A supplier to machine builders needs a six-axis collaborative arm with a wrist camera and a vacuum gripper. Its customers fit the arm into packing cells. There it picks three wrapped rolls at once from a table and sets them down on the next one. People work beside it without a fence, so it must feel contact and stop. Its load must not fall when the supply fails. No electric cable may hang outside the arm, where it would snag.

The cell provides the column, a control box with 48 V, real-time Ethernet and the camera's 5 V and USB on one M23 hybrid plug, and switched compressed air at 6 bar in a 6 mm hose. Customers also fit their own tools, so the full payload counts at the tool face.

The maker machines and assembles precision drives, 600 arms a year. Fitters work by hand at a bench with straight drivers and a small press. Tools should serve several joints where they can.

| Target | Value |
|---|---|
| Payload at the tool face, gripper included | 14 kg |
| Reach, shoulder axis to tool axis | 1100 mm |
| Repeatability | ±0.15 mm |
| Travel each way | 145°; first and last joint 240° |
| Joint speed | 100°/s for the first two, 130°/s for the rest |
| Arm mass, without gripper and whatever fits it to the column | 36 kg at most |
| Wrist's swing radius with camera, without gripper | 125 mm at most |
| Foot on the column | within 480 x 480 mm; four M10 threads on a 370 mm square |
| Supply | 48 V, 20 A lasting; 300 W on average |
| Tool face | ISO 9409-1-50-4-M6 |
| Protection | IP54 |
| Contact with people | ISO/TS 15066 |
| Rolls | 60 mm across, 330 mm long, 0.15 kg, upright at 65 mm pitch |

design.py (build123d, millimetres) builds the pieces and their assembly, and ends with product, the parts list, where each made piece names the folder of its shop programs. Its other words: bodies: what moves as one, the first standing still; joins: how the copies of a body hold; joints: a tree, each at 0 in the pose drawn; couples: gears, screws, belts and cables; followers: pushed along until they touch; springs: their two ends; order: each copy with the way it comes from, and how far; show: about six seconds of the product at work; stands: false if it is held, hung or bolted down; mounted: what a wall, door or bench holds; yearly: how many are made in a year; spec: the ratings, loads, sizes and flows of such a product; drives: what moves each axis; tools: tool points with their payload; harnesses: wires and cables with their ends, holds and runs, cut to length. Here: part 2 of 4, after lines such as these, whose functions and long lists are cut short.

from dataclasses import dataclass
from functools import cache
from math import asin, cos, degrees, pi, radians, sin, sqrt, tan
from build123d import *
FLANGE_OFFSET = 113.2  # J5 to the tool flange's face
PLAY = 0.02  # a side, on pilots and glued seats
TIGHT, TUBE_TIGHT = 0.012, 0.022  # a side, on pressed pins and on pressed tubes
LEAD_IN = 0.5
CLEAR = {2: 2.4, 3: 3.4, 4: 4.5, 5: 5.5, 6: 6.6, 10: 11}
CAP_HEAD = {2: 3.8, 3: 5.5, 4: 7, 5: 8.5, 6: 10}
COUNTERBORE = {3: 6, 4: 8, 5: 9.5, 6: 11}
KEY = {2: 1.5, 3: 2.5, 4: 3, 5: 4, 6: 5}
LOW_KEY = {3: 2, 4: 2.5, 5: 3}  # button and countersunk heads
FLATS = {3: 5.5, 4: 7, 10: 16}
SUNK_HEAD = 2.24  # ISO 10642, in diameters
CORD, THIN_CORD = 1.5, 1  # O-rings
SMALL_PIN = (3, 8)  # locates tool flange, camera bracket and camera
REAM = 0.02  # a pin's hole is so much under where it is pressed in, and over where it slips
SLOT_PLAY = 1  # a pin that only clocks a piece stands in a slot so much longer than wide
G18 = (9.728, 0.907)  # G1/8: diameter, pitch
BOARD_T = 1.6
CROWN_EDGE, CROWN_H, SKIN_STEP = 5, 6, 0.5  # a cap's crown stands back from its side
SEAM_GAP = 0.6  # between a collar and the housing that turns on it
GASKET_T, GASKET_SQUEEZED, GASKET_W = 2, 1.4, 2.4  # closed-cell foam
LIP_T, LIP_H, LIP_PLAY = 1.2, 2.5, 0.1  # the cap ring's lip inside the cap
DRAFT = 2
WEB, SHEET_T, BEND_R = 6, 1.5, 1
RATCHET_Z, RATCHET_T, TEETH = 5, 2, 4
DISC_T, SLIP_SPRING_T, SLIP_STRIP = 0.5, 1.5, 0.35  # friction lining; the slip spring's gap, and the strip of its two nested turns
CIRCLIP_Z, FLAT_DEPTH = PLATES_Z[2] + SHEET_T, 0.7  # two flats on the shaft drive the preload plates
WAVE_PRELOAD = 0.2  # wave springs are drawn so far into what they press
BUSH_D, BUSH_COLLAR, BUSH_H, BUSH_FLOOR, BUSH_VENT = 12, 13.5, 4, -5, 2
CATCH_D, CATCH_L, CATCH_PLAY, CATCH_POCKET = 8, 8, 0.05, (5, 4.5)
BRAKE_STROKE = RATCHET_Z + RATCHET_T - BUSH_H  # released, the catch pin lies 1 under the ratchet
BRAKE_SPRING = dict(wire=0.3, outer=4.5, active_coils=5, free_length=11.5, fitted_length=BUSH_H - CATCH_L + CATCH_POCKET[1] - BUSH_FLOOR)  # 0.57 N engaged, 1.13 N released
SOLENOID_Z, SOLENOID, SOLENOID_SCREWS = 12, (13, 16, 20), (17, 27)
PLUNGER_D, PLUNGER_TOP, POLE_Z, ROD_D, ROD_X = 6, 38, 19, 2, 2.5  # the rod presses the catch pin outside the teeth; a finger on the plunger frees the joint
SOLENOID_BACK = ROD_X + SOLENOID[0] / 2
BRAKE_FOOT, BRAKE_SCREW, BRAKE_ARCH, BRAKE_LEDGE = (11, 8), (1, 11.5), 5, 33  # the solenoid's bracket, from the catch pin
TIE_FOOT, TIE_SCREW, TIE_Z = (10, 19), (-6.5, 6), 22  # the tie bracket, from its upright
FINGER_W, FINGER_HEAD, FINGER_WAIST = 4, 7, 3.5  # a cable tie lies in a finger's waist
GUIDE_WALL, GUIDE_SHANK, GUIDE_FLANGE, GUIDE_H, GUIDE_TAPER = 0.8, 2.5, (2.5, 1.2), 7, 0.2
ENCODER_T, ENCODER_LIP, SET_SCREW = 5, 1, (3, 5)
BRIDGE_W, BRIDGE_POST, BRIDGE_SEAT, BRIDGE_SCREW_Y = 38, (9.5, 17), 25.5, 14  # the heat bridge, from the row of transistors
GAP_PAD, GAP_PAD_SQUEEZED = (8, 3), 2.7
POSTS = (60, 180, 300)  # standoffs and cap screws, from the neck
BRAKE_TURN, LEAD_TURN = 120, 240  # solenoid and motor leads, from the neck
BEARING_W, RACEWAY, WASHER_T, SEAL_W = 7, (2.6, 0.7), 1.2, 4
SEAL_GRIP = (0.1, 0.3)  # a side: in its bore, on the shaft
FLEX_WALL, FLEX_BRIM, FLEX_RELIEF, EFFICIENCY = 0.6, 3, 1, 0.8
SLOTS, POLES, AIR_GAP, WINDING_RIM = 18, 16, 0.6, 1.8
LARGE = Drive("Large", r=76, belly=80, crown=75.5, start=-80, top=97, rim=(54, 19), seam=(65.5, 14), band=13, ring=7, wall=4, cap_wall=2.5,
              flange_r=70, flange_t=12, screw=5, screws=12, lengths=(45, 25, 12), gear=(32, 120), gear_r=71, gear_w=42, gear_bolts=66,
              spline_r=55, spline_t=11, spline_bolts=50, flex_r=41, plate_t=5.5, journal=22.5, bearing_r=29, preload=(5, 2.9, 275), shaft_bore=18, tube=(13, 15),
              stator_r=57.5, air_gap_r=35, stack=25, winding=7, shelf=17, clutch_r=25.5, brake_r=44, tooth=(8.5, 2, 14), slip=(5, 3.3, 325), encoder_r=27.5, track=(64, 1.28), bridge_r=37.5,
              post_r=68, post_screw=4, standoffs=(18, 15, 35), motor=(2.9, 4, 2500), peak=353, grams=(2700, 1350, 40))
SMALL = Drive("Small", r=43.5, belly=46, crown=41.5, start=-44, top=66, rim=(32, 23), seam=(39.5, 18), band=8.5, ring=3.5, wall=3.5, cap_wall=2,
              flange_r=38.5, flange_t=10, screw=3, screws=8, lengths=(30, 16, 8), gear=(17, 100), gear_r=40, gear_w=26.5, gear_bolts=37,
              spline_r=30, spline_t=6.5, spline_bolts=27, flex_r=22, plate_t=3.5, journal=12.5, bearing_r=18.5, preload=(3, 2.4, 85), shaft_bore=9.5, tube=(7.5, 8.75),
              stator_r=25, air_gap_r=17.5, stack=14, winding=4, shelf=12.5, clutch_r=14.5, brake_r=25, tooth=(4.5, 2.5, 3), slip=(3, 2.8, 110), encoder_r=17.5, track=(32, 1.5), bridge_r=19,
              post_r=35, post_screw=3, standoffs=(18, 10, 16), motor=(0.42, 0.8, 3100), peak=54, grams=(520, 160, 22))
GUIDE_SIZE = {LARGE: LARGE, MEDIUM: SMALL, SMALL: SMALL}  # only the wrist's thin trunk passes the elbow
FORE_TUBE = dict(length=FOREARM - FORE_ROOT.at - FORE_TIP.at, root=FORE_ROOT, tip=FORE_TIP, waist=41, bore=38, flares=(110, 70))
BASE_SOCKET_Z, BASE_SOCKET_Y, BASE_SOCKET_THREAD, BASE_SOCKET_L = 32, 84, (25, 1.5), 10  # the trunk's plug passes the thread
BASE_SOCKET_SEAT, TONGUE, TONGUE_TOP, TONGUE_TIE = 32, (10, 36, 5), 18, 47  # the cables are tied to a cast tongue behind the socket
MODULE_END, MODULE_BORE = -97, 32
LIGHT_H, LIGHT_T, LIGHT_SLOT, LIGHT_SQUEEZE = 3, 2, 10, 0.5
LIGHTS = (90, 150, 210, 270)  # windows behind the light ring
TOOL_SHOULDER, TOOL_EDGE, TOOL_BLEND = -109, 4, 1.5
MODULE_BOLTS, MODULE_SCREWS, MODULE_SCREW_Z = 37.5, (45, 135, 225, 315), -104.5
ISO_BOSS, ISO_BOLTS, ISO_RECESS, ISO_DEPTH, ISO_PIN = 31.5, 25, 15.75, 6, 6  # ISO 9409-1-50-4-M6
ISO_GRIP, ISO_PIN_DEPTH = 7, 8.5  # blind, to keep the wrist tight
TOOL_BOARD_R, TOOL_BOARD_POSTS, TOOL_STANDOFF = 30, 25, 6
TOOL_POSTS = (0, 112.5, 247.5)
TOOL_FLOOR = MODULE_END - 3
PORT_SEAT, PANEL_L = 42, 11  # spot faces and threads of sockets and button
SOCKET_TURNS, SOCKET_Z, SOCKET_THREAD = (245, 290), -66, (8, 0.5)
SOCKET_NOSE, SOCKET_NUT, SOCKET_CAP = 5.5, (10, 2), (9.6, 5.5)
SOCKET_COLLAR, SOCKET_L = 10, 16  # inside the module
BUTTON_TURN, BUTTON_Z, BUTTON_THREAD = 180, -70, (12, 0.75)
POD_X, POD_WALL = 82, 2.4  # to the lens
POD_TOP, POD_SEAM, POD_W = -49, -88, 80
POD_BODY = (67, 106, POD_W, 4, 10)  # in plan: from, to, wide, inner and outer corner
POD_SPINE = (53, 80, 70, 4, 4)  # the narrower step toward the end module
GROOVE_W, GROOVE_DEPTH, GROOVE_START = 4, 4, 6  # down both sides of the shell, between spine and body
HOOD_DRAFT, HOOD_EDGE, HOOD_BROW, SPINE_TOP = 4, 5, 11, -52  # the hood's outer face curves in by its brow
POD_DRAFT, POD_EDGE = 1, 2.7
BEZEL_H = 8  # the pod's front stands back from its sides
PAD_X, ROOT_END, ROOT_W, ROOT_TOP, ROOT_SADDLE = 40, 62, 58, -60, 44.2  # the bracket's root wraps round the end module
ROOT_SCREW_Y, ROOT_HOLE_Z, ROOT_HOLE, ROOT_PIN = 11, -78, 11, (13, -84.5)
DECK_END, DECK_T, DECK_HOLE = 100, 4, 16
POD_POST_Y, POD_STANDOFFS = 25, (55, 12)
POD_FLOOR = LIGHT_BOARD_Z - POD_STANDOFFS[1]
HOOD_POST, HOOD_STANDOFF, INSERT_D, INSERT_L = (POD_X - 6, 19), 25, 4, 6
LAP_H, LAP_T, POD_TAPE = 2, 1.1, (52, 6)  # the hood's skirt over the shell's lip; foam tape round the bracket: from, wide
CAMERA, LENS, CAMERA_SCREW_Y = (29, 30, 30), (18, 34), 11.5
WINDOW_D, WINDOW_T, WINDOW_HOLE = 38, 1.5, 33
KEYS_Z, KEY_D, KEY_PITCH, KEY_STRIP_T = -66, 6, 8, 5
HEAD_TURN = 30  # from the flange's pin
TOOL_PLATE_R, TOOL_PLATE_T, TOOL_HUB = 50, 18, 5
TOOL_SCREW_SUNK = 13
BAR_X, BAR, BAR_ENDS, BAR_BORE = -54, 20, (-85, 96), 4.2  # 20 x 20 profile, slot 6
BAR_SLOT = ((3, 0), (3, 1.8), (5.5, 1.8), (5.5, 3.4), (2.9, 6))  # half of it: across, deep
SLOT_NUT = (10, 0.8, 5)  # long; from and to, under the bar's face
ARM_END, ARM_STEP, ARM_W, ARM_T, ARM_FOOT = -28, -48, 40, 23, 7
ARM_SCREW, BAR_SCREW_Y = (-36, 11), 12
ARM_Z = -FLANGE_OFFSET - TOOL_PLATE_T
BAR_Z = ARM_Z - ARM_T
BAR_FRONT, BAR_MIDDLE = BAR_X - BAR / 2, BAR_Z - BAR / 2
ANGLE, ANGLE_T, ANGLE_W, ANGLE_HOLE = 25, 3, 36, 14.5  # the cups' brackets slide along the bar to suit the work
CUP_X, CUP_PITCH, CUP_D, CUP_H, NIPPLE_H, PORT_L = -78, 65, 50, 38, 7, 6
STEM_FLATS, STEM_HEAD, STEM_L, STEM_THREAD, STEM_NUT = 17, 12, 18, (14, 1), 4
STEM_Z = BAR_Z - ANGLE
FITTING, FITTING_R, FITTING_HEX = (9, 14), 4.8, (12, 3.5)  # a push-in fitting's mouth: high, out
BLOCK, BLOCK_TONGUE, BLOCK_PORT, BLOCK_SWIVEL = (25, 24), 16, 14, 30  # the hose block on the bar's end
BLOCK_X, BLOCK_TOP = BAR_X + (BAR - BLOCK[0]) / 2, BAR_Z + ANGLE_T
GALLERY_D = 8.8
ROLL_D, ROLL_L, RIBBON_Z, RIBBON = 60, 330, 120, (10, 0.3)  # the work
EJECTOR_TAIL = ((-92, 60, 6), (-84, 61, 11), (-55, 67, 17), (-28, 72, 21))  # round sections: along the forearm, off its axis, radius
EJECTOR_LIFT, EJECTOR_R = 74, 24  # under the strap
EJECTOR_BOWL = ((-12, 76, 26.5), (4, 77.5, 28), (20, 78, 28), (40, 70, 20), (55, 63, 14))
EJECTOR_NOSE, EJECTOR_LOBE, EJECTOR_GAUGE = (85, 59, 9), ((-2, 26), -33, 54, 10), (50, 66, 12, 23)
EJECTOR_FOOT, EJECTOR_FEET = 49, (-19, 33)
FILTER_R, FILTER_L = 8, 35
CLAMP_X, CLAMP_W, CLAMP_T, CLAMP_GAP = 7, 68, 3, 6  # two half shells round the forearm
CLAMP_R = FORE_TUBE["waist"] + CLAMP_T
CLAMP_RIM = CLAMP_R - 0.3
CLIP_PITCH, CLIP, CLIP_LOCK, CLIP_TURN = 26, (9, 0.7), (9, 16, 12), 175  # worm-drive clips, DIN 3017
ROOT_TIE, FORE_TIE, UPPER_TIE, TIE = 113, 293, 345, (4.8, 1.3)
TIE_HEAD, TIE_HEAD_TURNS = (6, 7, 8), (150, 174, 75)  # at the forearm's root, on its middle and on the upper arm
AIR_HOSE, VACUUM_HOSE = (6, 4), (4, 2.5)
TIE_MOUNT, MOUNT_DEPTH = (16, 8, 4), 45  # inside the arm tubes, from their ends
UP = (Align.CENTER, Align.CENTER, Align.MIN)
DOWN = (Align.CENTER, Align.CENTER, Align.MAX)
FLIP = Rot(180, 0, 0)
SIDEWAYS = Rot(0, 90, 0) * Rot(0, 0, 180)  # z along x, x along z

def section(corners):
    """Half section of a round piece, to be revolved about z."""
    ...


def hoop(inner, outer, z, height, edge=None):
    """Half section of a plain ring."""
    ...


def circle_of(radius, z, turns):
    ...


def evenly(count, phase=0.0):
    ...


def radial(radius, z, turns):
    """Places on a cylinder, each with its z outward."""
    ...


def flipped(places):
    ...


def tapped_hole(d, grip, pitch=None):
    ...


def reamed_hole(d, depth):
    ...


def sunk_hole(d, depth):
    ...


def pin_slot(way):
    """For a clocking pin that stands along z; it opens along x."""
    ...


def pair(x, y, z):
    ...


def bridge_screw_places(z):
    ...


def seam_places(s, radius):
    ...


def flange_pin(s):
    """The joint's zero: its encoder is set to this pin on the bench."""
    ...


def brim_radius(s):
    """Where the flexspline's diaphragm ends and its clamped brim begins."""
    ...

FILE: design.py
@cache
def make_preload_plate(s):
    with BuildPart() as plate:
        Cylinder(s.clutch_r, SHEET_T, align=UP)
        with BuildSketch():
            Circle(s.shaft_end + 0.08)
            Rectangle(2 * (s.shaft_end - FLAT_DEPTH + 0.1), 2 * s.clutch_r, mode=Mode.INTERSECT)
        extrude(amount=SHEET_T, mode=Mode.SUBTRACT)
    return plate.part


@cache
def make_ratchet(s):
    root, tip, (root_w, tip_w, blend) = s.clutch_r - 1, s.brake_r + 0.3, s.tooth
    with BuildPart() as ratchet:
        with BuildSketch() as star:
            Circle(s.clutch_r)
            with PolarLocations(0, TEETH, BRAKE_TURN - 45):
                Polygon((root, -root_w / 2), (tip, -tip_w / 2), (tip, tip_w / 2), (root, root_w / 2), align=None)
            fillet(star.edges().filter_by(GeomType.LINE).vertices().filter_by(lambda v: Vector(v).length < s.brake_r), blend)
            Circle(s.shaft_end + 0.1, mode=Mode.SUBTRACT)
        extrude(amount=RATCHET_T)
    return ratchet.part


def brake_bush_profile():
    seat, bore = BUSH_D / 2 + TIGHT, CATCH_D / 2
    return [(BUSH_VENT / 2, -WEB), (seat, -WEB, LEAD_IN), (seat, 0), (BUSH_COLLAR / 2, 0), (BUSH_COLLAR / 2, BUSH_H), (bore, BUSH_H, 0.3),
            (bore, BUSH_FLOOR + 0.6), (bore - 0.1, BUSH_FLOOR + 0.6), (bore - 0.1, BUSH_FLOOR), (BUSH_VENT / 2, BUSH_FLOOR)]


@cache
def make_brake_bush():
    with BuildPart() as bush:
        revolve(section(brake_bush_profile()))
    return bush.part


def catch_pin_profile(r=(CATCH_D - CATCH_PLAY) / 2):
    return [(0, CATCH_POCKET[1]), (CATCH_POCKET[0] / 2, CATCH_POCKET[1], 0.25), (CATCH_POCKET[0] / 2, 0), (r, 0, 0.3), (r, CATCH_L, 0.3), (0, CATCH_L)]


@cache
def make_catch_pin():
    """Hardened and ground; its spring stands in the pocket."""
    with BuildPart() as pin:
        revolve(section(catch_pin_profile()))
    return pin.part


@cache
def make_brake_spring():
    with BuildPart() as spring:
        revolve(hoop(BRAKE_SPRING["outer"] / 2 - BRAKE_SPRING["wire"], BRAKE_SPRING["outer"] / 2, 0, BRAKE_SPRING["fitted_length"]))
    return spring.part


ONWARD, BACKWARD = (Align.MIN, Align.CENTER), (Align.MAX, Align.CENTER)
BEND_TOP = SHEET_T + BEND_R


def solenoid_bracket_legs():
    """The feet, which end at the bend, and the upright, with x as its height."""
    width = 2 * BRAKE_SCREW[1] + BRAKE_FOOT[1]
    with BuildSketch() as feet:
        with Locations(*pair(-BEND_R, BRAKE_SCREW[1], 0)):
            Rectangle(*BRAKE_FOOT, align=BACKWARD)
        with Locations(*pair(BRAKE_SCREW[0] - SOLENOID_BACK, BRAKE_SCREW[1], 0)):
            Circle(CLEAR[3] / 2, mode=Mode.SUBTRACT)
    with BuildSketch() as upright:
        with Locations((BEND_TOP, 0)):
            Rectangle(SOLENOID_Z - BEND_TOP, width, align=ONWARD)
            Rectangle(SOLENOID_Z + SOLENOID[2] - BEND_TOP, SOLENOID[1], align=ONWARD)
            Rectangle(BRAKE_ARCH - BEND_TOP, width - 2 * BRAKE_FOOT[1], align=ONWARD, mode=Mode.SUBTRACT)
        with Locations(*[(z, 0) for z in SOLENOID_SCREWS]):
            Circle(CLEAR[2] / 2, mode=Mode.SUBTRACT)
    return feet.sketch, upright.sketch


def tie_bracket_legs():
    """One finger for the trunk and one for the camera's cable."""
    with BuildSketch() as foot:
        with Locations((-BEND_R, 0)):
            Rectangle(*TIE_FOOT, align=BACKWARD)
        with Locations(*pair(*TIE_SCREW, 0)):
            Circle(CLEAR[3] / 2, mode=Mode.SUBTRACT)
    with BuildSketch() as upright:
        with Locations((BEND_TOP, 0)):
            Rectangle(TIE_Z - FINGER_WAIST / 2 - BEND_TOP, TIE_FOOT[1], align=ONWARD)
        with Locations(*pair(TIE_Z, TIE_SCREW[1], 0)):
            Rectangle(FINGER_WAIST, FINGER_W)
        with Locations(*pair(TIE_Z + FINGER_WAIST / 2, TIE_SCREW[1], 0)):
            RectangleRounded(3, FINGER_HEAD, 1, align=ONWARD)
    return foot.sketch, upright.sketch


def bent_bracket(foot, upright):
    """The upright's inner face is x = 0."""
    with BuildPart() as bracket:
        extrude(foot, SHEET_T)
        revolve(bracket.faces().group_by(Axis.X)[-1], Axis((-BEND_R, 0, BEND_TOP), (0, -1, 0)), 90)
        extrude(SIDEWAYS * upright, SHEET_T)
    return bracket.part


@cache
def make_solenoid_bracket():
    return bent_bracket(*solenoid_bracket_legs())


@cache
def make_tie_bracket():
    return bent_bracket(*tie_bracket_legs())


def heat_bridge_outline():
    """An extrusion: from the shelf it reaches over the encoder rings to the pad under the transistors."""
    (inner, outer), half = BRIDGE_POST, GAP_PAD[0] / 2
    top, under = LARGE.drive_board_z - LARGE.shelf - GAP_PAD_SQUEEZED, LARGE.output_ring_z - LARGE.shelf + ENCODER_T + 1
    return [(inner, 0), (outer, 0), (outer, BRIDGE_SEAT), (inner, BRIDGE_SEAT), (half + 1, top), (-half, top), (-half, under), (half - 0.5, under), (inner, under - 6.5)]


@cache
def make_heat_bridge():
    with BuildPart() as bridge:
        with BuildSketch(Plane.XZ):
            Polygon(*heat_bridge_outline(), align=None)
        extrude(amount=BRIDGE_W / 2, both=True)
        with Locations(*bridge_screw_places(BRIDGE_SEAT)):
            Hole(CLEAR[3] / 2)
    return bridge.part


def guide_bore(s):
    return s.tube[0] - LIP_PLAY - GUIDE_WALL


@cache
def make_cable_guide(s):
    """A bush for a drive board's hole; the plugs pass it, and trunk and camera cable are each tied to a finger."""
    bore, seat, rim = guide_bore(s), s.tube[0] - LIP_PLAY, s.tube[0] + GUIDE_FLANGE[0]
    with BuildPart() as guide:
        revolve(section([(bore, -GUIDE_SHANK), (seat, -GUIDE_SHANK, 0.3), (seat, 0), (rim, 0), (rim - GUIDE_TAPER, GUIDE_H, LEAD_IN), (bore + GUIDE_TAPER, GUIDE_H, LEAD_IN), (bore, 0)]))
        for width, height in ((FINGER_HEAD, GUIDE_H), (FINGER_W, FINGER_WAIST)):
            with Locations(*circle_of(width / 2, GUIDE_FLANGE[1], evenly(2))):
                Box(rim, 2 * rim, height, align=(Align.MIN, Align.CENTER, Align.MIN), mode=Mode.SUBTRACT)
    return guide.part


# ================================================================ bare boards
def joint_board_outline(s, bore):
    """Round, with three flats that let the wires by and a notch for the solenoid."""
    with BuildSketch() as outline:
        Circle(s.board_r)
        RegularPolygon(s.board_flat, len(POSTS), major_radius=False, rotation=POSTS[0], mode=Mode.INTERSECT)
        Circle(bore, mode=Mode.SUBTRACT)
        with PolarLocations(s.post_r, len(POSTS), POSTS[0]):
            Circle(s.post_screw / 2 + 0.15, mode=Mode.SUBTRACT)
        with Locations(*circle_of(s.brake_r + SOLENOID_BACK - SOLENOID[0] - 0.7, 0, [BRAKE_TURN])):
            RectangleRounded(s.r, SOLENOID[1] + 2, 1, align=ONWARD, mode=Mode.SUBTRACT)
    return outline.sketch


@cache
def make_drive_board(s):
    with BuildPart() as board:
        extrude(joint_board_outline(s, GUIDE_SIZE[s].tube[0]), BOARD_T)
    return board.part


@cache
def make_encoder_board(s):
    with BuildPart() as board:
        extrude(joint_board_outline(s, s.tube[1] + 0.8), BOARD_T)
        if s is not SMALL:
            with BuildSketch(Plane(Rot(0, 0, LEAD_TURN) * Pos(s.bridge_r + BRIDGE_POST[0] - 1, 0))):  # round the heat bridge
                RectangleRounded(s.r, BRIDGE_W + 2, 1, align=ONWARD)
            extrude(amount=BOARD_T, mode=Mode.SUBTRACT)
    return board.part


def make_tool_board():
    with BuildPart() as board:
        Cylinder(TOOL_BOARD_R, BOARD_T, align=UP)
        with Locations(*circle_of(TOOL_BOARD_POSTS, 0, TOOL_POSTS)):
            Hole(3.3 / 2)
    return board.part


def make_light_board():
    with BuildPart() as board:
        with BuildSketch():
            SlotOverall(2 * POD_POST_Y + 10, WINDOW_D, rotation=90)
            Circle(LENS[0] / 2 + 1, mode=Mode.SUBTRACT)
            with GridLocations(0, 2 * POD_POST_Y, 1, 2):
                Circle(3.3 / 2, mode=Mode.SUBTRACT)
        extrude(amount=BOARD_T)
    return board.part


# ================================================================ end module and camera pod, in J6's frame with x toward the camera
def end_module_profile():
    s, mouth = SMALL, SMALL.start - SEAM_GAP
    return [(MODULE_BORE, MODULE_END, LEAD_IN), (s.r - LIGHT_T - 0.1, MODULE_END, 0.3), (s.r - LIGHT_T - 0.1, MODULE_END + LIGHT_H), (s.r, MODULE_END + LIGHT_H), (s.r, s.ring_z, 0.3),
            (s.collar_r, s.ring_z), (s.collar_r, mouth), (s.flange_r, mouth, LEAD_IN), (s.flange_r, s.face), (MODULE_BORE, s.face, LEAD_IN)]


def module_ports():
    """Turn, height and thread of the two tool sockets and the free-drive button."""
    return [(turn, SOCKET_Z, SOCKET_THREAD) for turn in SOCKET_TURNS] + [(BUTTON_TURN, BUTTON_Z, BUTTON_THREAD)]


def root_screw_places(x):
    return [Pos(x, side * ROOT_SCREW_Y, ROOT_HOLE_Z) * Rot(0, 90, 0) for side in (1, -1)]


def root_pin_places():
    return [at * Rot(0, 90, 0) for at in pair(PAD_X, *ROOT_PIN)]


def clocking_slot(at, d):
    with BuildSketch(Plane(at)) as slot:
        SlotOverall(d + SLOT_PLAY, d + REAM)
    return slot.sketch


def camera_pin_places(x, z):
    return [Pos(x + side * CAMERA_SCREW_Y, 0, z) for side in (1, -1)]


MODULE_PIN = Pos(MODULE_BOLTS, 0, MODULE_END)


def make_end_module():
    with BuildPart() as module:
        revolve(section(end_module_profile()))
        with Locations(*seam_places(SMALL, SMALL.collar_r)):
            add(sunk_hole(SMALL.screw, SMALL.collar_r - SMALL.flange_r + 1), mode=Mode.SUBTRACT)
        with Locations(flange_pin(SMALL)):
            add(pin_slot(-1), mode=Mode.SUBTRACT)
        with Locations(*flipped(circle_of(MODULE_BOLTS, MODULE_END, MODULE_SCREWS))):
            add(tapped_hole(4, 6.5), mode=Mode.SUBTRACT)
        with Locations(MODULE_PIN * FLIP, *root_pin_places()):
            add(reamed_hole(SMALL_PIN[0] - REAM, SMALL_PIN[1] / 2), mode=Mode.SUBTRACT)
        with Locations(*circle_of(MODULE_BOLTS, MODULE_END, LIGHTS)):
            Box(20, LIGHT_SLOT, LIGHT_H, align=UP, mode=Mode.SUBTRACT)
        for turn, z, (d, _) in module_ports():
            with Locations(*radial(PORT_SEAT, z, [turn])):
                Cylinder(d / 2 + 2, 3, align=UP, mode=Mode.SUBTRACT)
                Cylinder(d / 2, 14, align=DOWN, mode=Mode.SUBTRACT)
        with Locations((PAD_X, 0, POD_SEAM - 0.1)):  # pad that keys the camera bracket
            Box(10, 60, ROOT_TOP - POD_SEAM + 0.2, align=(Align.MIN, Align.CENTER, Align.MIN), mode=Mode.SUBTRACT)
        with Locations(*root_screw_places(PAD_X)):
            Cylinder(4 / 2, 14, align=DOWN, mode=Mode.SUBTRACT)
        with Locations(*radial(PAD_X, ROOT_HOLE_Z, [0])):
            Cylinder(ROOT_HOLE / 2, 14, align=DOWN, mode=Mode.SUBTRACT)
    return module.part


def tool_flange_profile():
    face = -FLANGE_OFFSET
    return [(0, face + ISO_DEPTH), (ISO_RECESS, face + ISO_DEPTH), (ISO_RECESS, face, LEAD_IN), (ISO_BOSS, face, LEAD_IN), (ISO_BOSS, TOOL_SHOULDER), (SMALL.r, TOOL_SHOULDER), (SMALL.r, MODULE_END),
            (MODULE_BORE - PLAY, MODULE_END), (MODULE_BORE - PLAY, MODULE_END + 1.5, 0.3), (MODULE_BORE - 2, MODULE_END + 1.5), (MODULE_BORE - 2, TOOL_FLOOR), (0, TOOL_FLOOR)]


def make_tool_flange():
    with BuildPart() as flange:
        revolve(section(tool_flange_profile()))
        fillet(flange.edges().filter_by(GeomType.CIRCLE).sort_by_distance((SMALL.r, 0, TOOL_SHOULDER))[0], TOOL_EDGE)
        fillet(flange.edges().filter_by(GeomType.CIRCLE).sort_by_distance((ISO_BOSS, 0, TOOL_SHOULDER))[0], TOOL_BLEND)
        with Locations(MODULE_PIN):
            add(reamed_hole(SMALL_PIN[0] + REAM, SMALL_PIN[1] / 2 + 0.5), mode=Mode.SUBTRACT)
        with Locations(*flipped(circle_of(MODULE_BOLTS, TOOL_SHOULDER, MODULE_SCREWS))):
            CounterBoreHole(CLEAR[4] / 2, COUNTERBORE[4] / 2, MODULE_SCREW_Z - TOOL_SHOULDER)
        with Locations(*flipped(circle_of(ISO_BOLTS, -FLANGE_OFFSET, evenly(4, 0.5)))):
            add(tapped_hole(6, ISO_GRIP), mode=Mode.SUBTRACT)
        with Locations(Pos(-ISO_BOLTS, 0, -FLANGE_OFFSET) * FLIP):
            add(reamed_hole(ISO_PIN, ISO_PIN_DEPTH), mode=Mode.SUBTRACT)
        with Locations(*circle_of(TOOL_BOARD_POSTS, TOOL_FLOOR, TOOL_POSTS)):
            add(tapped_hole(3, 6), mode=Mode.SUBTRACT)
    return flange.part


def make_light_ring():
    """Milky silicone: it spreads the status light and seals the tool flange's seam."""
    with BuildPart() as ring:
        revolve(hoop(SMALL.r - LIGHT_T, SMALL.r, 0, LIGHT_H + LIGHT_SQUEEZE))
    return ring.part


def bracket_outline():
    with BuildSketch() as saddle:
        Circle(ROOT_SADDLE)
        Rectangle(2 * PAD_X, 2 * ROOT_SADDLE, mode=Mode.INTERSECT)
    with BuildSketch() as outline:
        Rectangle(DECK_END, ROOT_W, align=(Align.MIN, Align.CENTER))
        add(saddle.sketch, mode=Mode.SUBTRACT)
        for corners, radius in ((-1, 5), (1, 7), (0, 1)):
            fillet(outline.vertices().group_by(Axis.X)[corners], radius)
    return outline.sketch


def make_camera_bracket():
    outline = bracket_outline()
    with BuildPart() as bracket:
        extrude(Pos(0, 0, POD_SEAM) * outline, ROOT_TOP - POD_SEAM)
        with Locations((ROOT_END, 0, POD_SEAM + DECK_T)):
            Box(DECK_END, ROOT_W, ROOT_TOP - POD_SEAM, align=(Align.MIN, Align.CENTER, Align.MIN), mode=Mode.SUBTRACT)
        with Locations(*root_screw_places(ROOT_END)):
            Hole(CLEAR[4] / 2)
        with Locations(*radial(ROOT_END, ROOT_HOLE_Z, [0])):
            Hole(ROOT_HOLE / 2)
        with Locations((POD_X, 0, POD_SEAM)):
            Hole(DECK_HOLE / 2)
        with Locations(*pair(POD_X, CAMERA_SCREW_Y, POD_SEAM), *pair(*HOOD_POST, POD_SEAM)):
            Hole(CLEAR[3] / 2)
        with Locations(*pair(POD_X, POD_POST_Y, POD_SEAM)):
            Hole(3 / 2)
        with Locations(*flipped(root_pin_places())):
            add(reamed_hole(SMALL_PIN[0] + REAM, SMALL_PIN[1] / 2 + 0.5), mode=Mode.SUBTRACT)
        centring, clocking = camera_pin_places(POD_X, POD_SEAM)
        with Locations(centring):
            Hole((SMALL_PIN[0] + REAM) / 2)
        extrude(clocking_slot(clocking, SMALL_PIN[0]), DECK_T, mode=Mode.SUBTRACT)
    return bracket.part


def pod_plan(start, end, width, inner, outer, inset=0.0):
    with BuildSketch(mode=Mode.PRIVATE) as plan:
        with Locations(((start + end) / 2, 0)):
            Rectangle(end - start - 2 * inset, width - 2 * inset)
        for side, radius in ((0, inner), (-1, outer)):
            fillet(plan.vertices().group_by(Axis.X)[side], radius - inset)
    return plan.sketch


def pod_block(plan, end, inset, edge=POD_EDGE):
    """One step of the shell, from the seam to its end."""
    outline = Pos(0, 0, POD_SEAM) * FLIP * pod_plan(*plan, inset)
    with BuildPart() as block:
        extrude(outline, POD_SEAM - end - inset, taper=POD_DRAFT)
        if edge > inset:
            fillet(block.faces().sort_by(Axis.Z)[0].edges(), edge - inset)
    return block.part


def hood_spine(inset):
    """Its inner face leans further than its sides, as the mould's halves shut on each other in the notch there."""
    (start, end, width, *corners), height = POD_SPINE, SPINE_TOP - POD_SEAM
    rows = [Pos(0, 0, POD_SEAM + z) * pod_plan(start + z * tan(radians(HOOD_DRAFT)), end, width - 2 * z * tan(radians(POD_DRAFT)), *corners, inset) for z in (0, height - inset)]
    with BuildPart() as spine:
        loft(rows)
        fillet(spine.faces().sort_by(Axis.Z)[-1].edges(), POD_EDGE - inset)
    return spine.part


@cache
def hood_body(inset=0.0):
    (start, end, width, inner, outer), height = POD_BODY, POD_TOP - POD_SEAM
    rows = [Pos(0, 0, POD_SEAM + z) * pod_plan(start + z * tan(radians(POD_DRAFT)), end - z * tan(radians(POD_DRAFT)) - HOOD_BROW * (z / height) ** 2,
                                               width - 2 * z * tan(radians(HOOD_DRAFT)), inner + 3 * z / height, outer, inset) for z in (0, (height - inset) / 2, height - inset)]
    spine = hood_spine(inset)
    with BuildPart() as hood:
        loft(rows)
        fillet(hood.faces().sort_by(Axis.Z)[-1].edges(), HOOD_EDGE - inset)
        add(spine)
    return hood.part


@cache
def shell_body(inset=0.0):
    (start, end, width, *corners), front = POD_SPINE, POD_FLOOR - POD_WALL
    ridge, web = (start, POD_BODY[0] - GROOVE_W, width, *corners), (start + POD_WALL, end, width - 2 * GROOVE_DEPTH, *corners)
    steps = [pod_block(plan, front, inset) for plan in (POD_BODY, web, ridge)] + [pod_block(POD_SPINE, POD_SEAM - GROOVE_START, inset, 0)]
    with BuildPart() as shell:
        add(steps)
    return shell.part


KEYS = Pos(POD_X, POD_WALL - POD_W / 2, POD_SEAM) * Rot(90 - HOOD_DRAFT, 0, 0) * Pos(0, KEYS_Z - POD_SEAM, 0) * Rot(0, 0, 90)  # inside the hood's wall, z outward


def pod_lap(inset, height, draft):
    """What stands on the pod's seam, inside its wall."""
    outlines = [Pos(0, 0, POD_SEAM) * pod_plan(*plan, inset) for plan in (POD_BODY, POD_SPINE)]
    with BuildPart() as lap:
        for outline in outlines:
            extrude(outline, height, taper=draft)
    return lap.part


def pod_notch():
    """The way of the bracket and its foam tape through hood and shell."""
    with BuildPart() as notch:
        with BuildSketch(Plane.YZ.offset(PAD_X)):
            with Locations((0, POD_SEAM)):
                for height, turn in ((ROOT_TOP - POD_SEAM, 0), (0, 180)):
                    Trapezoid(ROOT_W + 2 * GASKET_SQUEEZED + 0.4, height + GASKET_SQUEEZED, 90 - DRAFT / 2, rotation=turn, align=(Align.CENTER, Align.MIN))
        extrude(amount=ROOT_END - PAD_X)
    return notch.part


def make_pod_tape():
    with BuildPart() as tape:
        with BuildSketch(Plane.YZ.offset(POD_TAPE[0])):
            with Locations((0, (POD_SEAM + ROOT_TOP) / 2)):
                RectangleRounded(ROOT_W + 2 * GASKET_T, ROOT_TOP - POD_SEAM + 2 * GASKET_T, GASKET_T)
                Rectangle(ROOT_W, ROOT_TOP - POD_SEAM, mode=Mode.SUBTRACT)
        extrude(amount=POD_TAPE[1])
    return tape.part


def hood_moulding():
    outside, room, boss = hood_body(), hood_body(POD_WALL), POD_SEAM + DECK_T + HOOD_STANDOFF
    rebate, notch = pod_lap(LAP_T, LAP_H + 0.3, HOOD_DRAFT), pod_notch()
    with BuildPart() as hood:
        add(outside)
        add([room, rebate, notch], mode=Mode.SUBTRACT)
        with Locations(*pair(*HOOD_POST, boss)):
            Cone(4, 4.2, POD_TOP - boss - 1, align=UP)
            Cylinder(INSERT_D / 2, INSERT_L, align=UP, mode=Mode.SUBTRACT)
            Cylinder(3 / 2, INSERT_L + 1.5, align=UP, mode=Mode.SUBTRACT)
    return hood.part


def make_camera_hood():
    moulding = hood_moulding()
    with BuildPart() as hood:
        add(moulding)
        with Locations(*[KEYS * Pos(k * KEY_PITCH, 0) for k in (-1, 0, 1)]):
            Cylinder(KEY_D / 2, 3 * POD_WALL, mode=Mode.SUBTRACT)
    return hood.part


def make_camera_shell():
    step = Plane.XY.offset(POD_FLOOR - POD_WALL + BEZEL_H)
    sides, bezel = shell_body().split(step, Keep.TOP), (Pos(0, 0, -SKIN_STEP) * shell_body(SKIN_STEP)).split(step, Keep.BOTTOM)
    room, lip, mouth, notch = shell_body(POD_WALL), pod_lap(LAP_T + LIP_PLAY, LAP_H, HOOD_DRAFT), pod_lap(POD_WALL, LAP_H, -POD_DRAFT), pod_notch()
    with BuildPart() as shell:
        add([sides, bezel, lip])
        add([room, mouth, notch], mode=Mode.SUBTRACT)
        with Locations((POD_X, 0, POD_FLOOR)):
            Hole(WINDOW_HOLE / 2)
        with Locations(*pair(POD_X, POD_POST_Y, POD_FLOOR)):
            Hole(CLEAR[3] / 2)
    return shell.part


# ================================================================ vacuum head, in J6's frame turned by HEAD_TURN
def tool_plate_profile():
    face = -FLANGE_OFFSET
    return [(0, ARM_Z), (TOOL_PLATE_R, ARM_Z, 1), (TOOL_PLATE_R, face - TOOL_HUB, 1), (ISO_BOSS, face - TOOL_HUB), (ISO_BOSS, face, LEAD_IN),
            (ISO_RECESS - PLAY, face), (ISO_RECESS - PLAY, face + 4, LEAD_IN), (0, face + 4)]


TOOL_SLOT = Rot(0, 0, -HEAD_TURN) * Pos(-ISO_BOLTS, 0, ARM_Z)


def make_tool_plate():
    with BuildPart() as plate:
        revolve(section(tool_plate_profile()))
        with Locations(*flipped(circle_of(ISO_BOLTS, ARM_Z, [turn - HEAD_TURN for turn in evenly(4, 0.5)]))):  # ISO 9409-1-50-4-M6
            CounterBoreHole(CLEAR[6] / 2, COUNTERBORE[6] / 2, TOOL_SCREW_SUNK)
        extrude(clocking_slot(TOOL_SLOT, ISO_PIN), TOOL_PLATE_T, mode=Mode.SUBTRACT)
        with Locations(*pair(*ARM_SCREW, ARM_Z)):
            Hole(6 / 2)
    return plate.part


def arm_outline():
    with BuildSketch(Plane((ARM_END, 0, BAR_Z))) as outline:
        RectangleRounded(ARM_END - BAR_FRONT, ARM_W, 3, align=(Align.MAX, Align.CENTER))
    return outline.sketch


def make_tool_arm():
    outline = arm_outline()
    with BuildPart() as arm:
        extrude(outline, ARM_T)
        with Locations((ARM_STEP, 0, BAR_Z + ARM_FOOT)):
            Box(BAR, ARM_W, ARM_T, align=(Align.MAX, Align.CENTER, Align.MIN), mode=Mode.SUBTRACT)
        with Locations(*pair(*ARM_SCREW, ARM_Z)):
            Hole(CLEAR[6] / 2)
        with Locations(*pair(BAR_X, BAR_SCREW_Y, ARM_Z)):
            Hole(CLEAR[5] / 2)
    return arm.part


def bar_outline():
    """The profile's section, about its middle."""
    half = [(across, BAR / 2 - deep) for across, deep in ((BAR / 2 - 1, 0), *BAR_SLOT)]
    side = half + [(-x, y) for x, y in half[::-1]]
    return [(x * c - y * s, x * s + y * c) for c, s in ((1, 0), (0, 1), (-1, 0), (0, -1)) for x, y in side]


def make_cup_bar():
    with BuildPart() as bar:
        with BuildSketch(Plane((BAR_X, BAR_ENDS[0], BAR_MIDDLE), x_dir=(0, 0, 1), z_dir=(0, 1, 0))):
            Polygon(*bar_outline(), align=None)
            Circle(BAR_BORE / 2, mode=Mode.SUBTRACT)
        extrude(amount=BAR_ENDS[1] - BAR_ENDS[0])
    return bar.part


CUP_ROW = [Pos(0, k * CUP_PITCH, 0) for k in (-1, 0, 1)]


def cup_places(z):
    return [at * Pos(CUP_X, 0, z) * FLIP for at in CUP_ROW]


def angle_screw_places():
    return [at * Rot(0, -90, 0) for at in pair(BAR_FRONT - ANGLE_T, BAR_SCREW_Y, BAR_MIDDLE)]


def make_cup_bracket():
    with BuildPart() as bracket:
        with BuildSketch(Plane.XZ):
            with Locations((BAR_FRONT, STEM_Z)):
                for leg in ((ANGLE, ANGLE_T), (ANGLE_T, ANGLE)):
                    Rectangle(*leg, align=(Align.MAX, Align.MIN))
        extrude(amount=ANGLE_W / 2, both=True)
        with Locations(*angle_screw_places()):
            Hole(CLEAR[5] / 2)
        with Locations((CUP_X, 0, STEM_Z)):
            Hole(ANGLE_HOLE / 2)
    return bracket.part


BLOCK_SCREW = Pos(BAR_X, BAR_ENDS[1] - BLOCK_TONGUE / 2, BLOCK_TOP)
BLOCK_PORTS = ((Pos(BLOCK_X, BAR_ENDS[1] + BLOCK_PORT, BLOCK_TOP), BLOCK_TOP - BAR_MIDDLE + GALLERY_D / 2 + 0.5),
               (Pos(BLOCK_X - BLOCK[0] / 2, BAR_ENDS[1] + BLOCK_PORT, BAR_MIDDLE) * Rot(0, -90, 0), BLOCK[0] / 2))  # each with its depth


def make_hose_block():
    """It takes the pull of the arm's hose off the cups' fittings."""
    with BuildPart() as block:
        with Locations((BLOCK_X, BAR_ENDS[1], BLOCK_TOP)):
            Box(*BLOCK, BAR + ANGLE_T, align=(Align.CENTER, Align.MIN, Align.MAX))
            Box(BLOCK[0], BLOCK_TONGUE, ANGLE_T, align=(Align.CENTER, Align.MAX, Align.MAX))
        with Locations(BLOCK_SCREW):
            Hole(CLEAR[5] / 2)
        for port, depth in BLOCK_PORTS:
            with Locations(port):  # G1/8
                Cylinder(GALLERY_D / 2, depth, align=DOWN, mode=Mode.SUBTRACT)
                Cylinder(G18[0] / 2, PORT_L + 1.5, align=DOWN, mode=Mode.SUBTRACT)
    return block.part


# ================================================================ the ejector's clamp: x along the forearm, z toward the ejector
@cache
def make_clamp_shell():
    with BuildPart() as shell:
        with BuildSketch(Plane.XZ):
            with Locations((CLAMP_X, CLAMP_GAP / 2)):
                Trapezoid(CLAMP_W, CLAMP_R, 90 - POD_DRAFT, align=(Align.CENTER, Align.MIN))
        extrude(amount=CLAMP_RIM, both=True)
        Cylinder(CLAMP_R, 2 * CLAMP_W, rotation=(0, 90, 0), mode=Mode.INTERSECT)
        Cylinder(FORE_TUBE["waist"], 2 * CLAMP_W, rotation=(0, 90, 0), mode=Mode.SUBTRACT)
    return shell.part


def foot_places(z):
    return [Pos(x, 0, z) for x in EJECTOR_FEET]


def make_clamp_saddle():
    shell = make_clamp_shell()
    with BuildPart() as saddle:
        add(shell)
        with Locations(*foot_places(EJECTOR_FOOT)):
            Cone(7, 6.7, 8, align=DOWN)
            Hole(CLEAR[4] / 2)
        with Locations(*foot_places(EJECTOR_FOOT - CLAMP_T)):
            Cone(4.4, 4.2, 8, align=DOWN, mode=Mode.SUBTRACT)
    return saddle.part


# ================================================================ bought: gear, motor, bearings and sensors
def roller_split(s):
    """Radius of the crossed rollers' track."""
    return s.spline_r + 1.5


@cache
def make_roller_outer_ring(s):
    track, middle = roller_split(s) + 0.2, (s.roller_z + s.gear_top - FLEX_BRIM) / 2
    with BuildPart() as ring:
        revolve(section([(track, s.roller_z), (s.gear_r - PLAY, s.roller_z, LEAD_IN), (s.gear_r - PLAY, s.gear_top - FLEX_BRIM), (track, s.gear_top - FLEX_BRIM),
                         (track, middle + 2.5), (track + 2.5, middle), (track, middle - 2.5)]))
        with Locations(*circle_of(s.gear_bolts, s.gear_top, evenly(s.screws, 0.5))):
            Hole(CLEAR[s.screw] / 2)
    return ring.part


def spline_grip(s):
    return s.spline_screw_z + s.lengths[1] - s.spline_z - s.spline_t + 1.5

@cache
def make_roller_inner_ring(s):
    """The inner ring with its row of crossed rollers."""
    track, middle, low, high = roller_split(s) - 0.2, (s.roller_z + s.gear_top - FLEX_BRIM) / 2, s.spline_z + s.spline_t, s.gear_top - FLEX_BRIM - 0.5
    with BuildPart() as ring:
        revolve(section([(s.flex_r + 1, low), (track, low), (track, middle - 2.8), (track + 2.8, middle), (track, middle + 2.8), (track, high), (s.flex_r + 1, high)]))
        with Locations(*circle_of(s.spline_bolts, low, evenly(s.screws))):
            Cylinder(s.screw / 2, spline_grip(s), align=UP, mode=Mode.SUBTRACT)
    return ring.part


@cache
def make_circular_spline(s):
    with BuildPart() as spline:
        revolve(hoop(s.flex_r + 0.1, s.spline_r - PLAY, s.spline_z, s.spline_t, LEAD_IN))
        with Locations(*circle_of(s.spline_bolts, s.spline_z, evenly(s.screws))):
            Hole(CLEAR[s.screw] / 2)
    return spline.part


@cache
def make_flexspline(s):
    brim, under = brim_radius(s), s.gear_top - FLEX_WALL
    with BuildPart() as hat:
        revolve(section([(s.flex_r - FLEX_WALL, s.spline_z + 1), (s.flex_r, s.spline_z + 1), (s.flex_r, under, 1), (brim, under), (brim, s.gear_top - FLEX_BRIM),
                         (s.gear_r - PLAY, s.gear_top - FLEX_BRIM), (s.gear_r - PLAY, s.gear_top), (s.flex_r - FLEX_WALL, s.gear_top, 1.3)]))
        with Locations(*circle_of(s.gear_bolts, s.gear_top, evenly(s.screws, 0.5))):
            Hole(CLEAR[s.screw] / 2)
    return hat.part


@cache
def make_wave_generator(s):
    """The oval cam in its thin ball bearing, drawn round."""
    outer = s.flex_r - FLEX_WALL - 0.1
    with BuildPart() as cam:
        revolve(hoop(s.journal + 1, outer, s.spline_z + 1, s.spline_t, 0.4))
        for z in (s.spline_z + 1, s.spline_z + s.spline_t):
            revolve(hoop(0.8 * outer, 0.94 * outer, z, 1), mode=Mode.SUBTRACT)
    return cam.part


@cache
def make_stator(s):
    with BuildPart() as stator:
        revolve(hoop(s.air_gap_r, s.stator_r, s.stack_z, s.stack, 0.3))
        with Locations(*circle_of(s.air_gap_r, s.stack_z, evenly(SLOTS, 0.5))):
            Box(2.4, 1.2, s.stack, align=UP, mode=Mode.SUBTRACT)
    return stator.part


@cache
def make_windings(s):
    inner, outer = s.air_gap_r + 1.3, s.stator_r - WINDING_RIM
    with BuildPart() as windings:
        for z, end in ((s.stack_z - s.winding, s.stack_z - s.winding), (s.stack_z + s.stack, s.web_z - 1)):
            revolve(hoop(inner, outer, z, s.winding))
            with Locations(*circle_of((inner + outer) / 2, end, evenly(SLOTS, 0.5))):
                Box(outer - inner + 2, 1, 1.5 * s.winding, mode=Mode.SUBTRACT)
    return windings.part


@cache
def make_rotor(s):
    with BuildPart() as rotor:
        revolve(hoop(s.rotor_seat, s.air_gap_r - AIR_GAP, s.stack_z, s.stack, 0.2))
        with Locations(*circle_of(s.air_gap_r - AIR_GAP, s.stack_z, evenly(POLES, 0.5))):
            Box(4, 0.6, s.stack, align=UP, mode=Mode.SUBTRACT)
    return rotor.part


@cache
def make_bearing_ring(s, outer):
    """One ring of a sealed 68-series bearing; the outer one carries balls and seals."""
    race = s.journal + 1.8
    with BuildPart() as ring:
        if outer:
            revolve(hoop(s.bearing_r - 2, s.bearing_r, 0, BEARING_W, 0.3))
            revolve(hoop(race + 0.05, s.bearing_r - 1, 0.4, BEARING_W - 0.8))
            revolve(hoop(race - RACEWAY[1] + 0.05, race + 1, (BEARING_W - RACEWAY[0]) / 2 + 0.03, RACEWAY[0] - 0.06, 0.3))
        else:
            revolve(hoop(s.journal, race, 0, BEARING_W, 0.3))
            revolve(hoop(race - RACEWAY[1], race + 1, (BEARING_W - RACEWAY[0]) / 2, RACEWAY[0], 0.3), mode=Mode.SUBTRACT)
    return ring.part


@cache
def make_ring(inner, outer, height):
    """A plain washer, or a wave washer at its working height."""
    with BuildPart() as ring:
        revolve(hoop(inner, outer, 0, height))
    return ring.part


@cache
def make_slip_spring(s):
    swing = (SLIP_SPRING_T + WAVE_PRELOAD) / 2 - SLIP_STRIP
    strips = [Rot(0, 0, 45 * k / s.slip[0]) * hoop(s.shaft_end + 0.2, s.clutch_r, swing * (1 - cos(k * pi / 4)), 2 * SLIP_STRIP) for k in range(9)]
    with BuildPart() as spring:
        wave = loft(strips, mode=Mode.PRIVATE)
        with PolarLocations(0, s.slip[0]):
            add(wave)
    return spring.part


@cache
def make_lip_seal(s):
    with BuildPart() as seal:
        revolve(section([(s.seal_r - 0.8, 0), (s.seal_r + SEAL_GRIP[0], 0, 0.3), (s.seal_r + SEAL_GRIP[0], SEAL_W), (s.journal + 0.8, SEAL_W), (s.journal - SEAL_GRIP[1], 1),
                         (s.journal + 0.8, 0.6), (s.journal + 1.6, SEAL_W - 1), (s.seal_r - 0.8, SEAL_W - 1)]))
    return seal.part


@cache
def make_o_ring(bore, cord=CORD):
    with BuildPart() as ring:
        Torus((bore + cord) / 2, cord / 2)
    return ring.part


def set_screw_place(radius):
    """In an encoder ring, toward the low side of the housing's rim."""
    return radial(radius, ENCODER_T / 2 - 0.2, [180])[0]


@cache
def make_encoder_ring(s, bore, seat):
    """Magnet track on a hub, whose lip rests on the end of shaft or tube."""
    with BuildPart() as ring:
        revolve(section([(seat, 0, 0.3), (s.encoder_r, 0), (s.encoder_r, ENCODER_T), (bore, ENCODER_T), (bore, ENCODER_T - ENCODER_LIP), (seat, ENCODER_T - ENCODER_LIP)]))
        with Locations(set_screw_place(s.encoder_r)):
            Cylinder(SET_SCREW[0] / 2, s.encoder_r - bore, align=DOWN, mode=Mode.SUBTRACT)
    return ring.part


@cache
def make_gap_pad():
    with BuildPart() as pad:
        Box(GAP_PAD[0], BRIDGE_W, GAP_PAD[1], align=DOWN)
    return pad.part


@cache
def make_circlip(s):
    with BuildPart() as clip:
        with BuildSketch():
            Circle(s.shaft_end + 2.5)
            with Locations((2.5, s.shaft_end + 2), (-2.5, s.shaft_end + 2)):
                Circle(1.9)
                Circle(0.9, mode=Mode.SUBTRACT)
            Circle(s.circlip_r, mode=Mode.SUBTRACT)
            Rectangle(1.4, s.r, align=(Align.CENTER, Align.MIN), mode=Mode.SUBTRACT)
        extrude(amount=s.circlip_t)
    return clip.part


@cache
def make_solenoid():
    """Frame and coil, about the rod's axis; the back face has two M2 threads. The conical pole is drawn flat."""
    with BuildPart() as frame:
        with Locations((0, 0, SOLENOID_Z)):
            Box(*SOLENOID, align=UP)
        Hole(ROD_D / 2 + 0.05, PLUNGER_TOP)
        with Locations((0, 0, POLE_Z)):
            Cylinder(PLUNGER_D / 2 + 0.05, SOLENOID[2], align=UP, mode=Mode.SUBTRACT)
        with Locations(*solenoid_screw_places(SOLENOID[0] / 2)):
            Cylinder(2 / 2, 3.2, align=DOWN, mode=Mode.SUBTRACT)
    return frame.part


def solenoid_screw_places(x):
    return [Pos(x, 0, z) * Rot(0, 90, 0) for z in SOLENOID_SCREWS]


@cache
def make_plunger():
    with BuildPart() as plunger:
        revolve(section([(0, BUSH_H), (ROD_D / 2, BUSH_H, 0.3), (ROD_D / 2, POLE_Z), (PLUNGER_D / 2, POLE_Z), (PLUNGER_D / 2, PLUNGER_TOP, LEAD_IN), (0, PLUNGER_TOP)]))
        with Locations((0, 0, SOLENOID_Z - BRAKE_STROKE)):  # the clip that ends the stroke
            Cylinder(ROD_D, 0.6, align=DOWN)
    return plunger.part


# ================================================================ bought: fasteners
@cache
def make_screw(standard, d, length):
    """ISO 4762 cap, ISO 7380 button or ISO 10642 countersunk screw."""
    head, top, key = {"ISO4762": ([(d / 2, 0), (CAP_HEAD[d] / 2, 0), (CAP_HEAD[d] / 2, d, d / 10)], d, KEY[d]),
                      "ISO7380": ([(d / 2, 0), (0.95 * d, 0), (0.95 * d, 0.1 * d), (0.75 * d, 0.38 * d), (0.45 * d, 0.55 * d)], 0.55 * d, LOW_KEY.get(d)),
                      "ISO10642": ([(d / 2, (1 - SUNK_HEAD) * d / 2), (SUNK_HEAD * d / 2, 0)], 0, LOW_KEY.get(d))}[standard]
    with BuildPart() as screw:
        revolve(section([(0, -length), (d / 2, -length, 0.12 * d), *head, (0, top)]))
        with BuildSketch(Plane.XY.offset(top)):
            RegularPolygon(key / 2, 6, major_radius=False)
        extrude(amount=-0.45 * d, mode=Mode.SUBTRACT)
    return screw.part


@cache
def make_set_screw(d, length):
    """ISO 4026."""
    with BuildPart() as screw:
        revolve(section([(0, -length), (d / 2, -length, 0.12 * d), (d / 2, 0), (0, 0)]))
        with BuildSketch():
            RegularPolygon(d / 4, 6, major_radius=False)
        extrude(amount=-0.65 * d, mode=Mode.SUBTRACT)
    return screw.part


@cache
def make_hex_body(flats, height, stud_d=0.0, stud_l=0.0, hole_d=0.0, hole_l=0.0, bore=0.0):
    """A hexagon with a threaded stud below and a tapped hole above: bolt, standoff, extension or plug."""
    with BuildPart() as body:
        with BuildSketch():
            RegularPolygon(flats / 2, 6, major_radius=False, rotation=30)
        extrude(amount=height)
        Cylinder(stud_d / 2, stud_l, align=DOWN)
        if hole_d:
            with Locations((0, 0, height)):
                Cylinder(hole_d / 2, hole_l, align=DOWN, mode=Mode.SUBTRACT)
        if bore:
            Hole(bore / 2)
    return body.part


def standoff_hole(d, length):
    return min(2 * d + 1.5, length - 1.5)


def make_standoff(d, length):
    return make_hex_body(FLATS[d], length, d, 2 * d, d, standoff_hole(d, length))


@cache
def make_dowel(d, length):
    with BuildPart() as pin:
        revolve(section([(0, 0), (d / 2, 0, d / 10), (d / 2, length, d / 10), (0, length)]))
    return pin.part


@cache
def make_tie_mount():
    """Its foam pad follows the tube's bore."""
    with BuildPart() as mount:
        Box(*TIE_MOUNT, align=UP)
        with Locations((0, 0, FORE_TUBE["bore"])):
            Cylinder(FORE_TUBE["bore"], 20, rotation=(0, 90, 0), mode=Mode.INTERSECT)
        with Locations((0, 0, 2.3)):
            Box(3.2, TIE_MOUNT[1], 1.4, mode=Mode.SUBTRACT)
            Box(TIE_MOUNT[0], 3.2, 1.4, mode=Mode.SUBTRACT)
    return mount.part


@cache
def make_tube_bush(s):
    """Lines the mouth of a cable tube."""
    seat, rim = s.tube[0] - PLAY, s.tube[0] + GUIDE_FLANGE[0]
    with BuildPart() as bush:
        revolve(section([(guide_bore(s), -2 * GUIDE_SHANK, 0.3), (seat, -2 * GUIDE_SHANK, 0.3), (seat, 0), (rim, 0), (rim, GUIDE_FLANGE[1], LEAD_IN), (guide_bore(s), GUIDE_FLANGE[1])]))
        fillet(bush.edges().group_by(Axis.Z)[-1].sort_by(SortBy.LENGTH).filter_by(GeomType.CIRCLE)[0], 1.5)
    return bush.part


@cache
def make_insert():
    with BuildPart() as insert:
        revolve(hoop(3 / 2, INSERT_D / 2, -INSERT_L, INSERT_L))
    return insert.part


# ================================================================ bought: sockets, buttons, camera and pneumatics
@cache
def make_panel_part(thread, length, collar, nose, height):
    """A socket or a button, screwed into a wall from outside."""
    with BuildPart() as part:
        revolve(section([(0, -length), (thread / 2, -length), (thread / 2, 0), (collar / 2, 0), (collar / 2, 2.5, 0.6), (nose / 2, 2.5), (nose / 2, height, 0.8), (0, height)]))
    return part.part


def socket_seat():
    """From the spot face to where a tool socket's collar meets the module's bore."""
    return PORT_SEAT - sqrt(MODULE_BORE**2 - (SOCKET_COLLAR / 2) ** 2)


@cache
def make_tool_socket():
    """IEC 61076-2-104, M8; it is screwed in from inside, with the plug on its leads."""
    r, seat = SOCKET_THREAD[0] / 2, -socket_seat()
    with BuildPart() as socket:
        revolve(section([(0, -SOCKET_L), (SOCKET_COLLAR / 2, -SOCKET_L), (SOCKET_COLLAR / 2, seat), (r, seat), (r, SOCKET_NOSE, 0.3), (r - 1.2, SOCKET_NOSE), (r - 1.2, 0), (0, 0)]))
    return socket.part


@cache
def make_socket_nut():
    with BuildPart() as nut:
        with BuildSketch():
            RegularPolygon(SOCKET_NUT[0] / 2, 6, major_radius=False)
            Circle(SOCKET_THREAD[0] / 2, mode=Mode.SUBTRACT)
        extrude(amount=SOCKET_NUT[1])
    return nut.part


@cache
def make_socket_cap():
    (d, height), r, depth = SOCKET_CAP, SOCKET_THREAD[0] / 2, SOCKET_NOSE - SOCKET_NUT[1] + 0.5
    with BuildPart() as cap:
        revolve(section([(r, 0), (d / 2, 0), (d / 2, height, 0.6), (0, height), (0, depth), (r, depth)]))
        with Locations((0, 0, height)):
            Box(d, 1.2, 0.8, align=DOWN, mode=Mode.SUBTRACT)
    return cap.part


def make_base_socket():
    with BuildPart() as socket:
        add(make_panel_part(BASE_SOCKET_THREAD[0], BASE_SOCKET_L, BASE_SOCKET_SEAT - 2, 23, 28))
        with Locations((0, 0, 16)):
            Cylinder(9.5, 12, align=UP, mode=Mode.SUBTRACT)
            with PolarLocations(6.5, 12):
                Cylinder(0.6, 8, align=UP)
    return socket.part


def make_camera():
    with BuildPart() as camera:
        Box(*CAMERA, align=DOWN)
        chamfer(camera.edges().filter_by(Axis.Z), 2)
        Cylinder(LENS[0] / 2, CAMERA[2] + LENS[1], align=DOWN)
        with Locations((0, 0, -CAMERA[2] - LENS[1])):
            Cone(LENS[0] / 2 - 1.5, 4, 2, align=UP, mode=Mode.SUBTRACT)
        with Locations(*pair(0, CAMERA_SCREW_Y, 0)):
            Cylinder(3 / 2, 6, align=DOWN, mode=Mode.SUBTRACT)
        with Locations(*camera_pin_places(0, 0)):
            Cylinder((SMALL_PIN[0] + REAM) / 2, 5, align=DOWN, mode=Mode.SUBTRACT)
    return camera.part


def make_window():
    with BuildPart() as window:
        Cylinder(WINDOW_D / 2, WINDOW_T, align=UP)
    return window.part


def make_key_strip():
    with BuildPart() as strip:
        Box(2 * KEY_PITCH + 2, 9, KEY_STRIP_T, align=DOWN)
        with GridLocations(KEY_PITCH, 0, 3, 1):
            Cylinder(KEY_D / 2 - 0.15, 2 * POD_WALL + 1.6)
    return strip.part


@cache
def make_cup():
    """Bellows with one and a half folds, on the face of its nipple."""
    r, h = CUP_D / 2, CUP_H
    with BuildPart() as cup:
        revolve(section([(3, NIPPLE_H), (0.6 * r, NIPPLE_H), (0.64 * r, 0.3 * h), (r, 0.5 * h, 1.5), (0.72 * r, 0.72 * h), (r, h - 1), (r, h), (r - 3, h),
                         (0.72 * r - 3, 0.72 * h), (r - 4, 0.5 * h), (0.5 * r, 0.33 * h), (3, 0.33 * h)]))
    return cup.part


def make_hose_fitting(mouths):
    """A push-in elbow or tee."""
    with BuildPart() as fitting:
        add(make_hex_body(*FITTING_HEX, G18[0], PORT_L))
        revolve(section([(0, 0), (FITTING_R + 0.7, 0), (FITTING_R + 0.7, FITTING[0] + FITTING_R + 1.2, 1), (0, FITTING[0] + FITTING_R + 1.2)]))
        with Locations(*radial(0, FITTING[0], evenly(mouths))):
            Cylinder(FITTING_R, FITTING[1] - 2, align=UP)
            Cylinder(FITTING_R - 1, FITTING[1], align=UP)
            Cylinder(VACUUM_HOSE[0] / 2, FITTING[1], align=UP, mode=Mode.SUBTRACT)
        with Locations((0, 0, FITTING[0] + 2.5)):
            Cylinder(2.5, 40, align=DOWN, mode=Mode.SUBTRACT)
    return fitting.part


def make_cup_stem():
    with BuildPart() as stem:
        add(make_hex_body(STEM_FLATS, STEM_HEAD, STEM_THREAD[0], STEM_L, G18[0], PORT_L + 2, bore=5))
        with Locations((0, 0, -STEM_L)):
            Cylinder(G18[0] / 2, PORT_L + 2, align=UP, mode=Mode.SUBTRACT)
    return stem.part


def make_stem_nut():
    with BuildPart() as nut:
        with BuildSketch():
            RegularPolygon(STEM_FLATS / 2, 6, major_radius=False, rotation=30)
            Circle(STEM_THREAD[0] / 2, mode=Mode.SUBTRACT)
        extrude(amount=STEM_NUT)
    return nut.part


def make_slot_nut():
    """Under the bar's face, with y along the slot."""
    (neck, lip), (wing, flank), (length, top, bottom) = BAR_SLOT[1], BAR_SLOT[3], SLOT_NUT
    half = [(across - 0.15, -deep) for across, deep in ((neck, top), (neck, lip), (wing, lip), (wing, flank), (wing + flank - bottom, bottom))]
    with BuildPart() as nut:
        with BuildSketch(Plane.XZ):
            Polygon(*half[::-1], *[(-x, z) for x, z in half], align=None)
        extrude(amount=length / 2, both=True)
        Hole(5 / 2)
    return nut.part


def make_ejector():
    """Nozzle, silencer bowl, blow-off valve and gauge in one body, on two feet; x along the forearm, z away from it."""
    (start, end), lobe_y, lobe_z, lobe_r = EJECTOR_LOBE
    gauge_x, gauge_z, gauge_r, gauge_out = EJECTOR_GAUGE
    land = [(x, EJECTOR_LIFT, EJECTOR_R) for x in (EJECTOR_TAIL[-1][0], EJECTOR_BOWL[0][0])]
    with BuildPart() as ejector:
        for rows in (EJECTOR_TAIL, land, EJECTOR_BOWL, [(EJECTOR_BOWL[-1][0], *EJECTOR_NOSE[1:]), EJECTOR_NOSE]):
            for x, z, r in rows:
                with BuildSketch(Plane((x, 0, z), x_dir=(0, 1, 0), z_dir=(1, 0, 0))):
                    Circle(r)
            loft(ruled=rows is not EJECTOR_BOWL)
        with BuildSketch(Plane.YZ.offset(start)):
            SlotCenterPoint((lobe_y / 2, (lobe_z + EJECTOR_LIFT) / 2), (lobe_y, lobe_z), 2 * lobe_r)
        lobe = extrude(amount=end - start, mode=Mode.PRIVATE)
        add(lobe.fillet(4, lobe.edges().filter_by(Axis.X, reverse=True)))
        gauge = Pos(gauge_x, 0, gauge_z) * Rot(90, 0, 0)
        revolve(gauge * section([(0, 0), (gauge_r, 0), (gauge_r, gauge_out, 1), (gauge_r - 2, gauge_out), (gauge_r - 2, gauge_out - 1), (0, gauge_out - 1)]), gauge.z_axis)
        with Locations(*foot_places(EJECTOR_FOOT)):
            Cylinder(6, 10, align=UP)
            Cylinder(4 / 2, 9, align=UP, mode=Mode.SUBTRACT)
        with Locations(FILTER):
            Cylinder(G18[0] / 2, PORT_L + 2, align=DOWN, mode=Mode.SUBTRACT)
    return ejector.part


FILTER = Pos(EJECTOR_NOSE[0], 0, EJECTOR_NOSE[1]) * Rot(0, 90, 0)


def make_vacuum_filter():
    with BuildPart() as body:
        revolve(section([(0, -PORT_L), (G18[0] / 2, -PORT_L), (G18[0] / 2, 0), (FILTER_R, 0, 1), (FILTER_R, FILTER_L - 6, 2), (FITTING_R, FILTER_L - 6), (FITTING_R, FILTER_L), (0, FILTER_L)]))
    return body.part


def make_worm_clip():
    with BuildPart() as clip:
        revolve(hoop(CLAMP_R, CLAMP_R + CLIP[1], -CLIP[0] / 2, CLIP[0]))
        with Locations((CLAMP_R + 0.3, 0)):
            Box(*CLIP_LOCK, align=(Align.MIN, Align.CENTER, Align.CENTER))
        chamfer(clip.edges().filter_by(Axis.Y).group_by(Axis.X)[-1], 2.5)
        with BuildSketch(Plane((CLAMP_R + CLIP_LOCK[0] / 2 + 0.3, 0, 0), x_dir=(0, 0, 1), z_dir=(0, 1, 0))):
            RegularPolygon(FLATS[4] / 2, 6, major_radius=False)
        extrude(amount=CLIP_LOCK[1])
    return clip.part


def make_strap(arm_r, lift, unit_r, width, head, turn):
    """Round the forearm and a unit that lies beside it, toward x."""
    lean = asin((arm_r - unit_r) / lift)
    with BuildPart() as strap:
        with BuildSketch():
            for grown, mode in ((TIE[1], Mode.ADD), (0, Mode.SUBTRACT)):
                rounds = ((0, arm_r + grown), (lift, unit_r + grown))
                for x, r in rounds:
                    with Locations((x, 0)):
                        Circle(r, mode=mode)
                Polygon(*[(x + r * sin(lean), side * r * cos(lean)) for side in (-1, 1) for x, r in rounds[::-side]], align=None, mode=mode)
        extrude(amount=width / 2, both=True)
        with PolarLocations(arm_r + 0.3, 1, turn):
            Box(*head, align=(Align.MIN, Align.CENTER, Align.CENTER))
        with PolarLocations(arm_r + 0.3 + head[0] / 2, 1, turn):  # the slot for the tail, which is cut off
            Box(2 * TIE[1], head[1], width + 0.4, mode=Mode.SUBTRACT)
    return strap.part


def root_radius(tube, x):
    """Of an arm tube on the flare at its root, so far from the joint's axis."""
    rise, run = tube["root"].r - tube["waist"], tube["flares"][0] - tube["root"].band
    arc = (run**2 + rise**2) / (2 * rise)
    return tube["waist"] + arc - sqrt(arc**2 - (tube["root"].at + tube["flares"][0] - x) ** 2)


@cache
def make_tie(r):
    with BuildPart() as tie:
        revolve(hoop(r, r + TIE[1], 0, TIE[0]))
        with Locations((r + 0.3, 0, TIE[0] / 2)):
            Box(*TIE_HEAD, align=(Align.MIN, Align.CENTER, Align.CENTER))
    return tie.part


@cache
def make_roll():
    with BuildPart() as roll:
        Cylinder(ROLL_D / 2, ROLL_L, align=UP)
        fillet(roll.edges().filter_by(GeomType.CIRCLE), 2)
    return roll.part
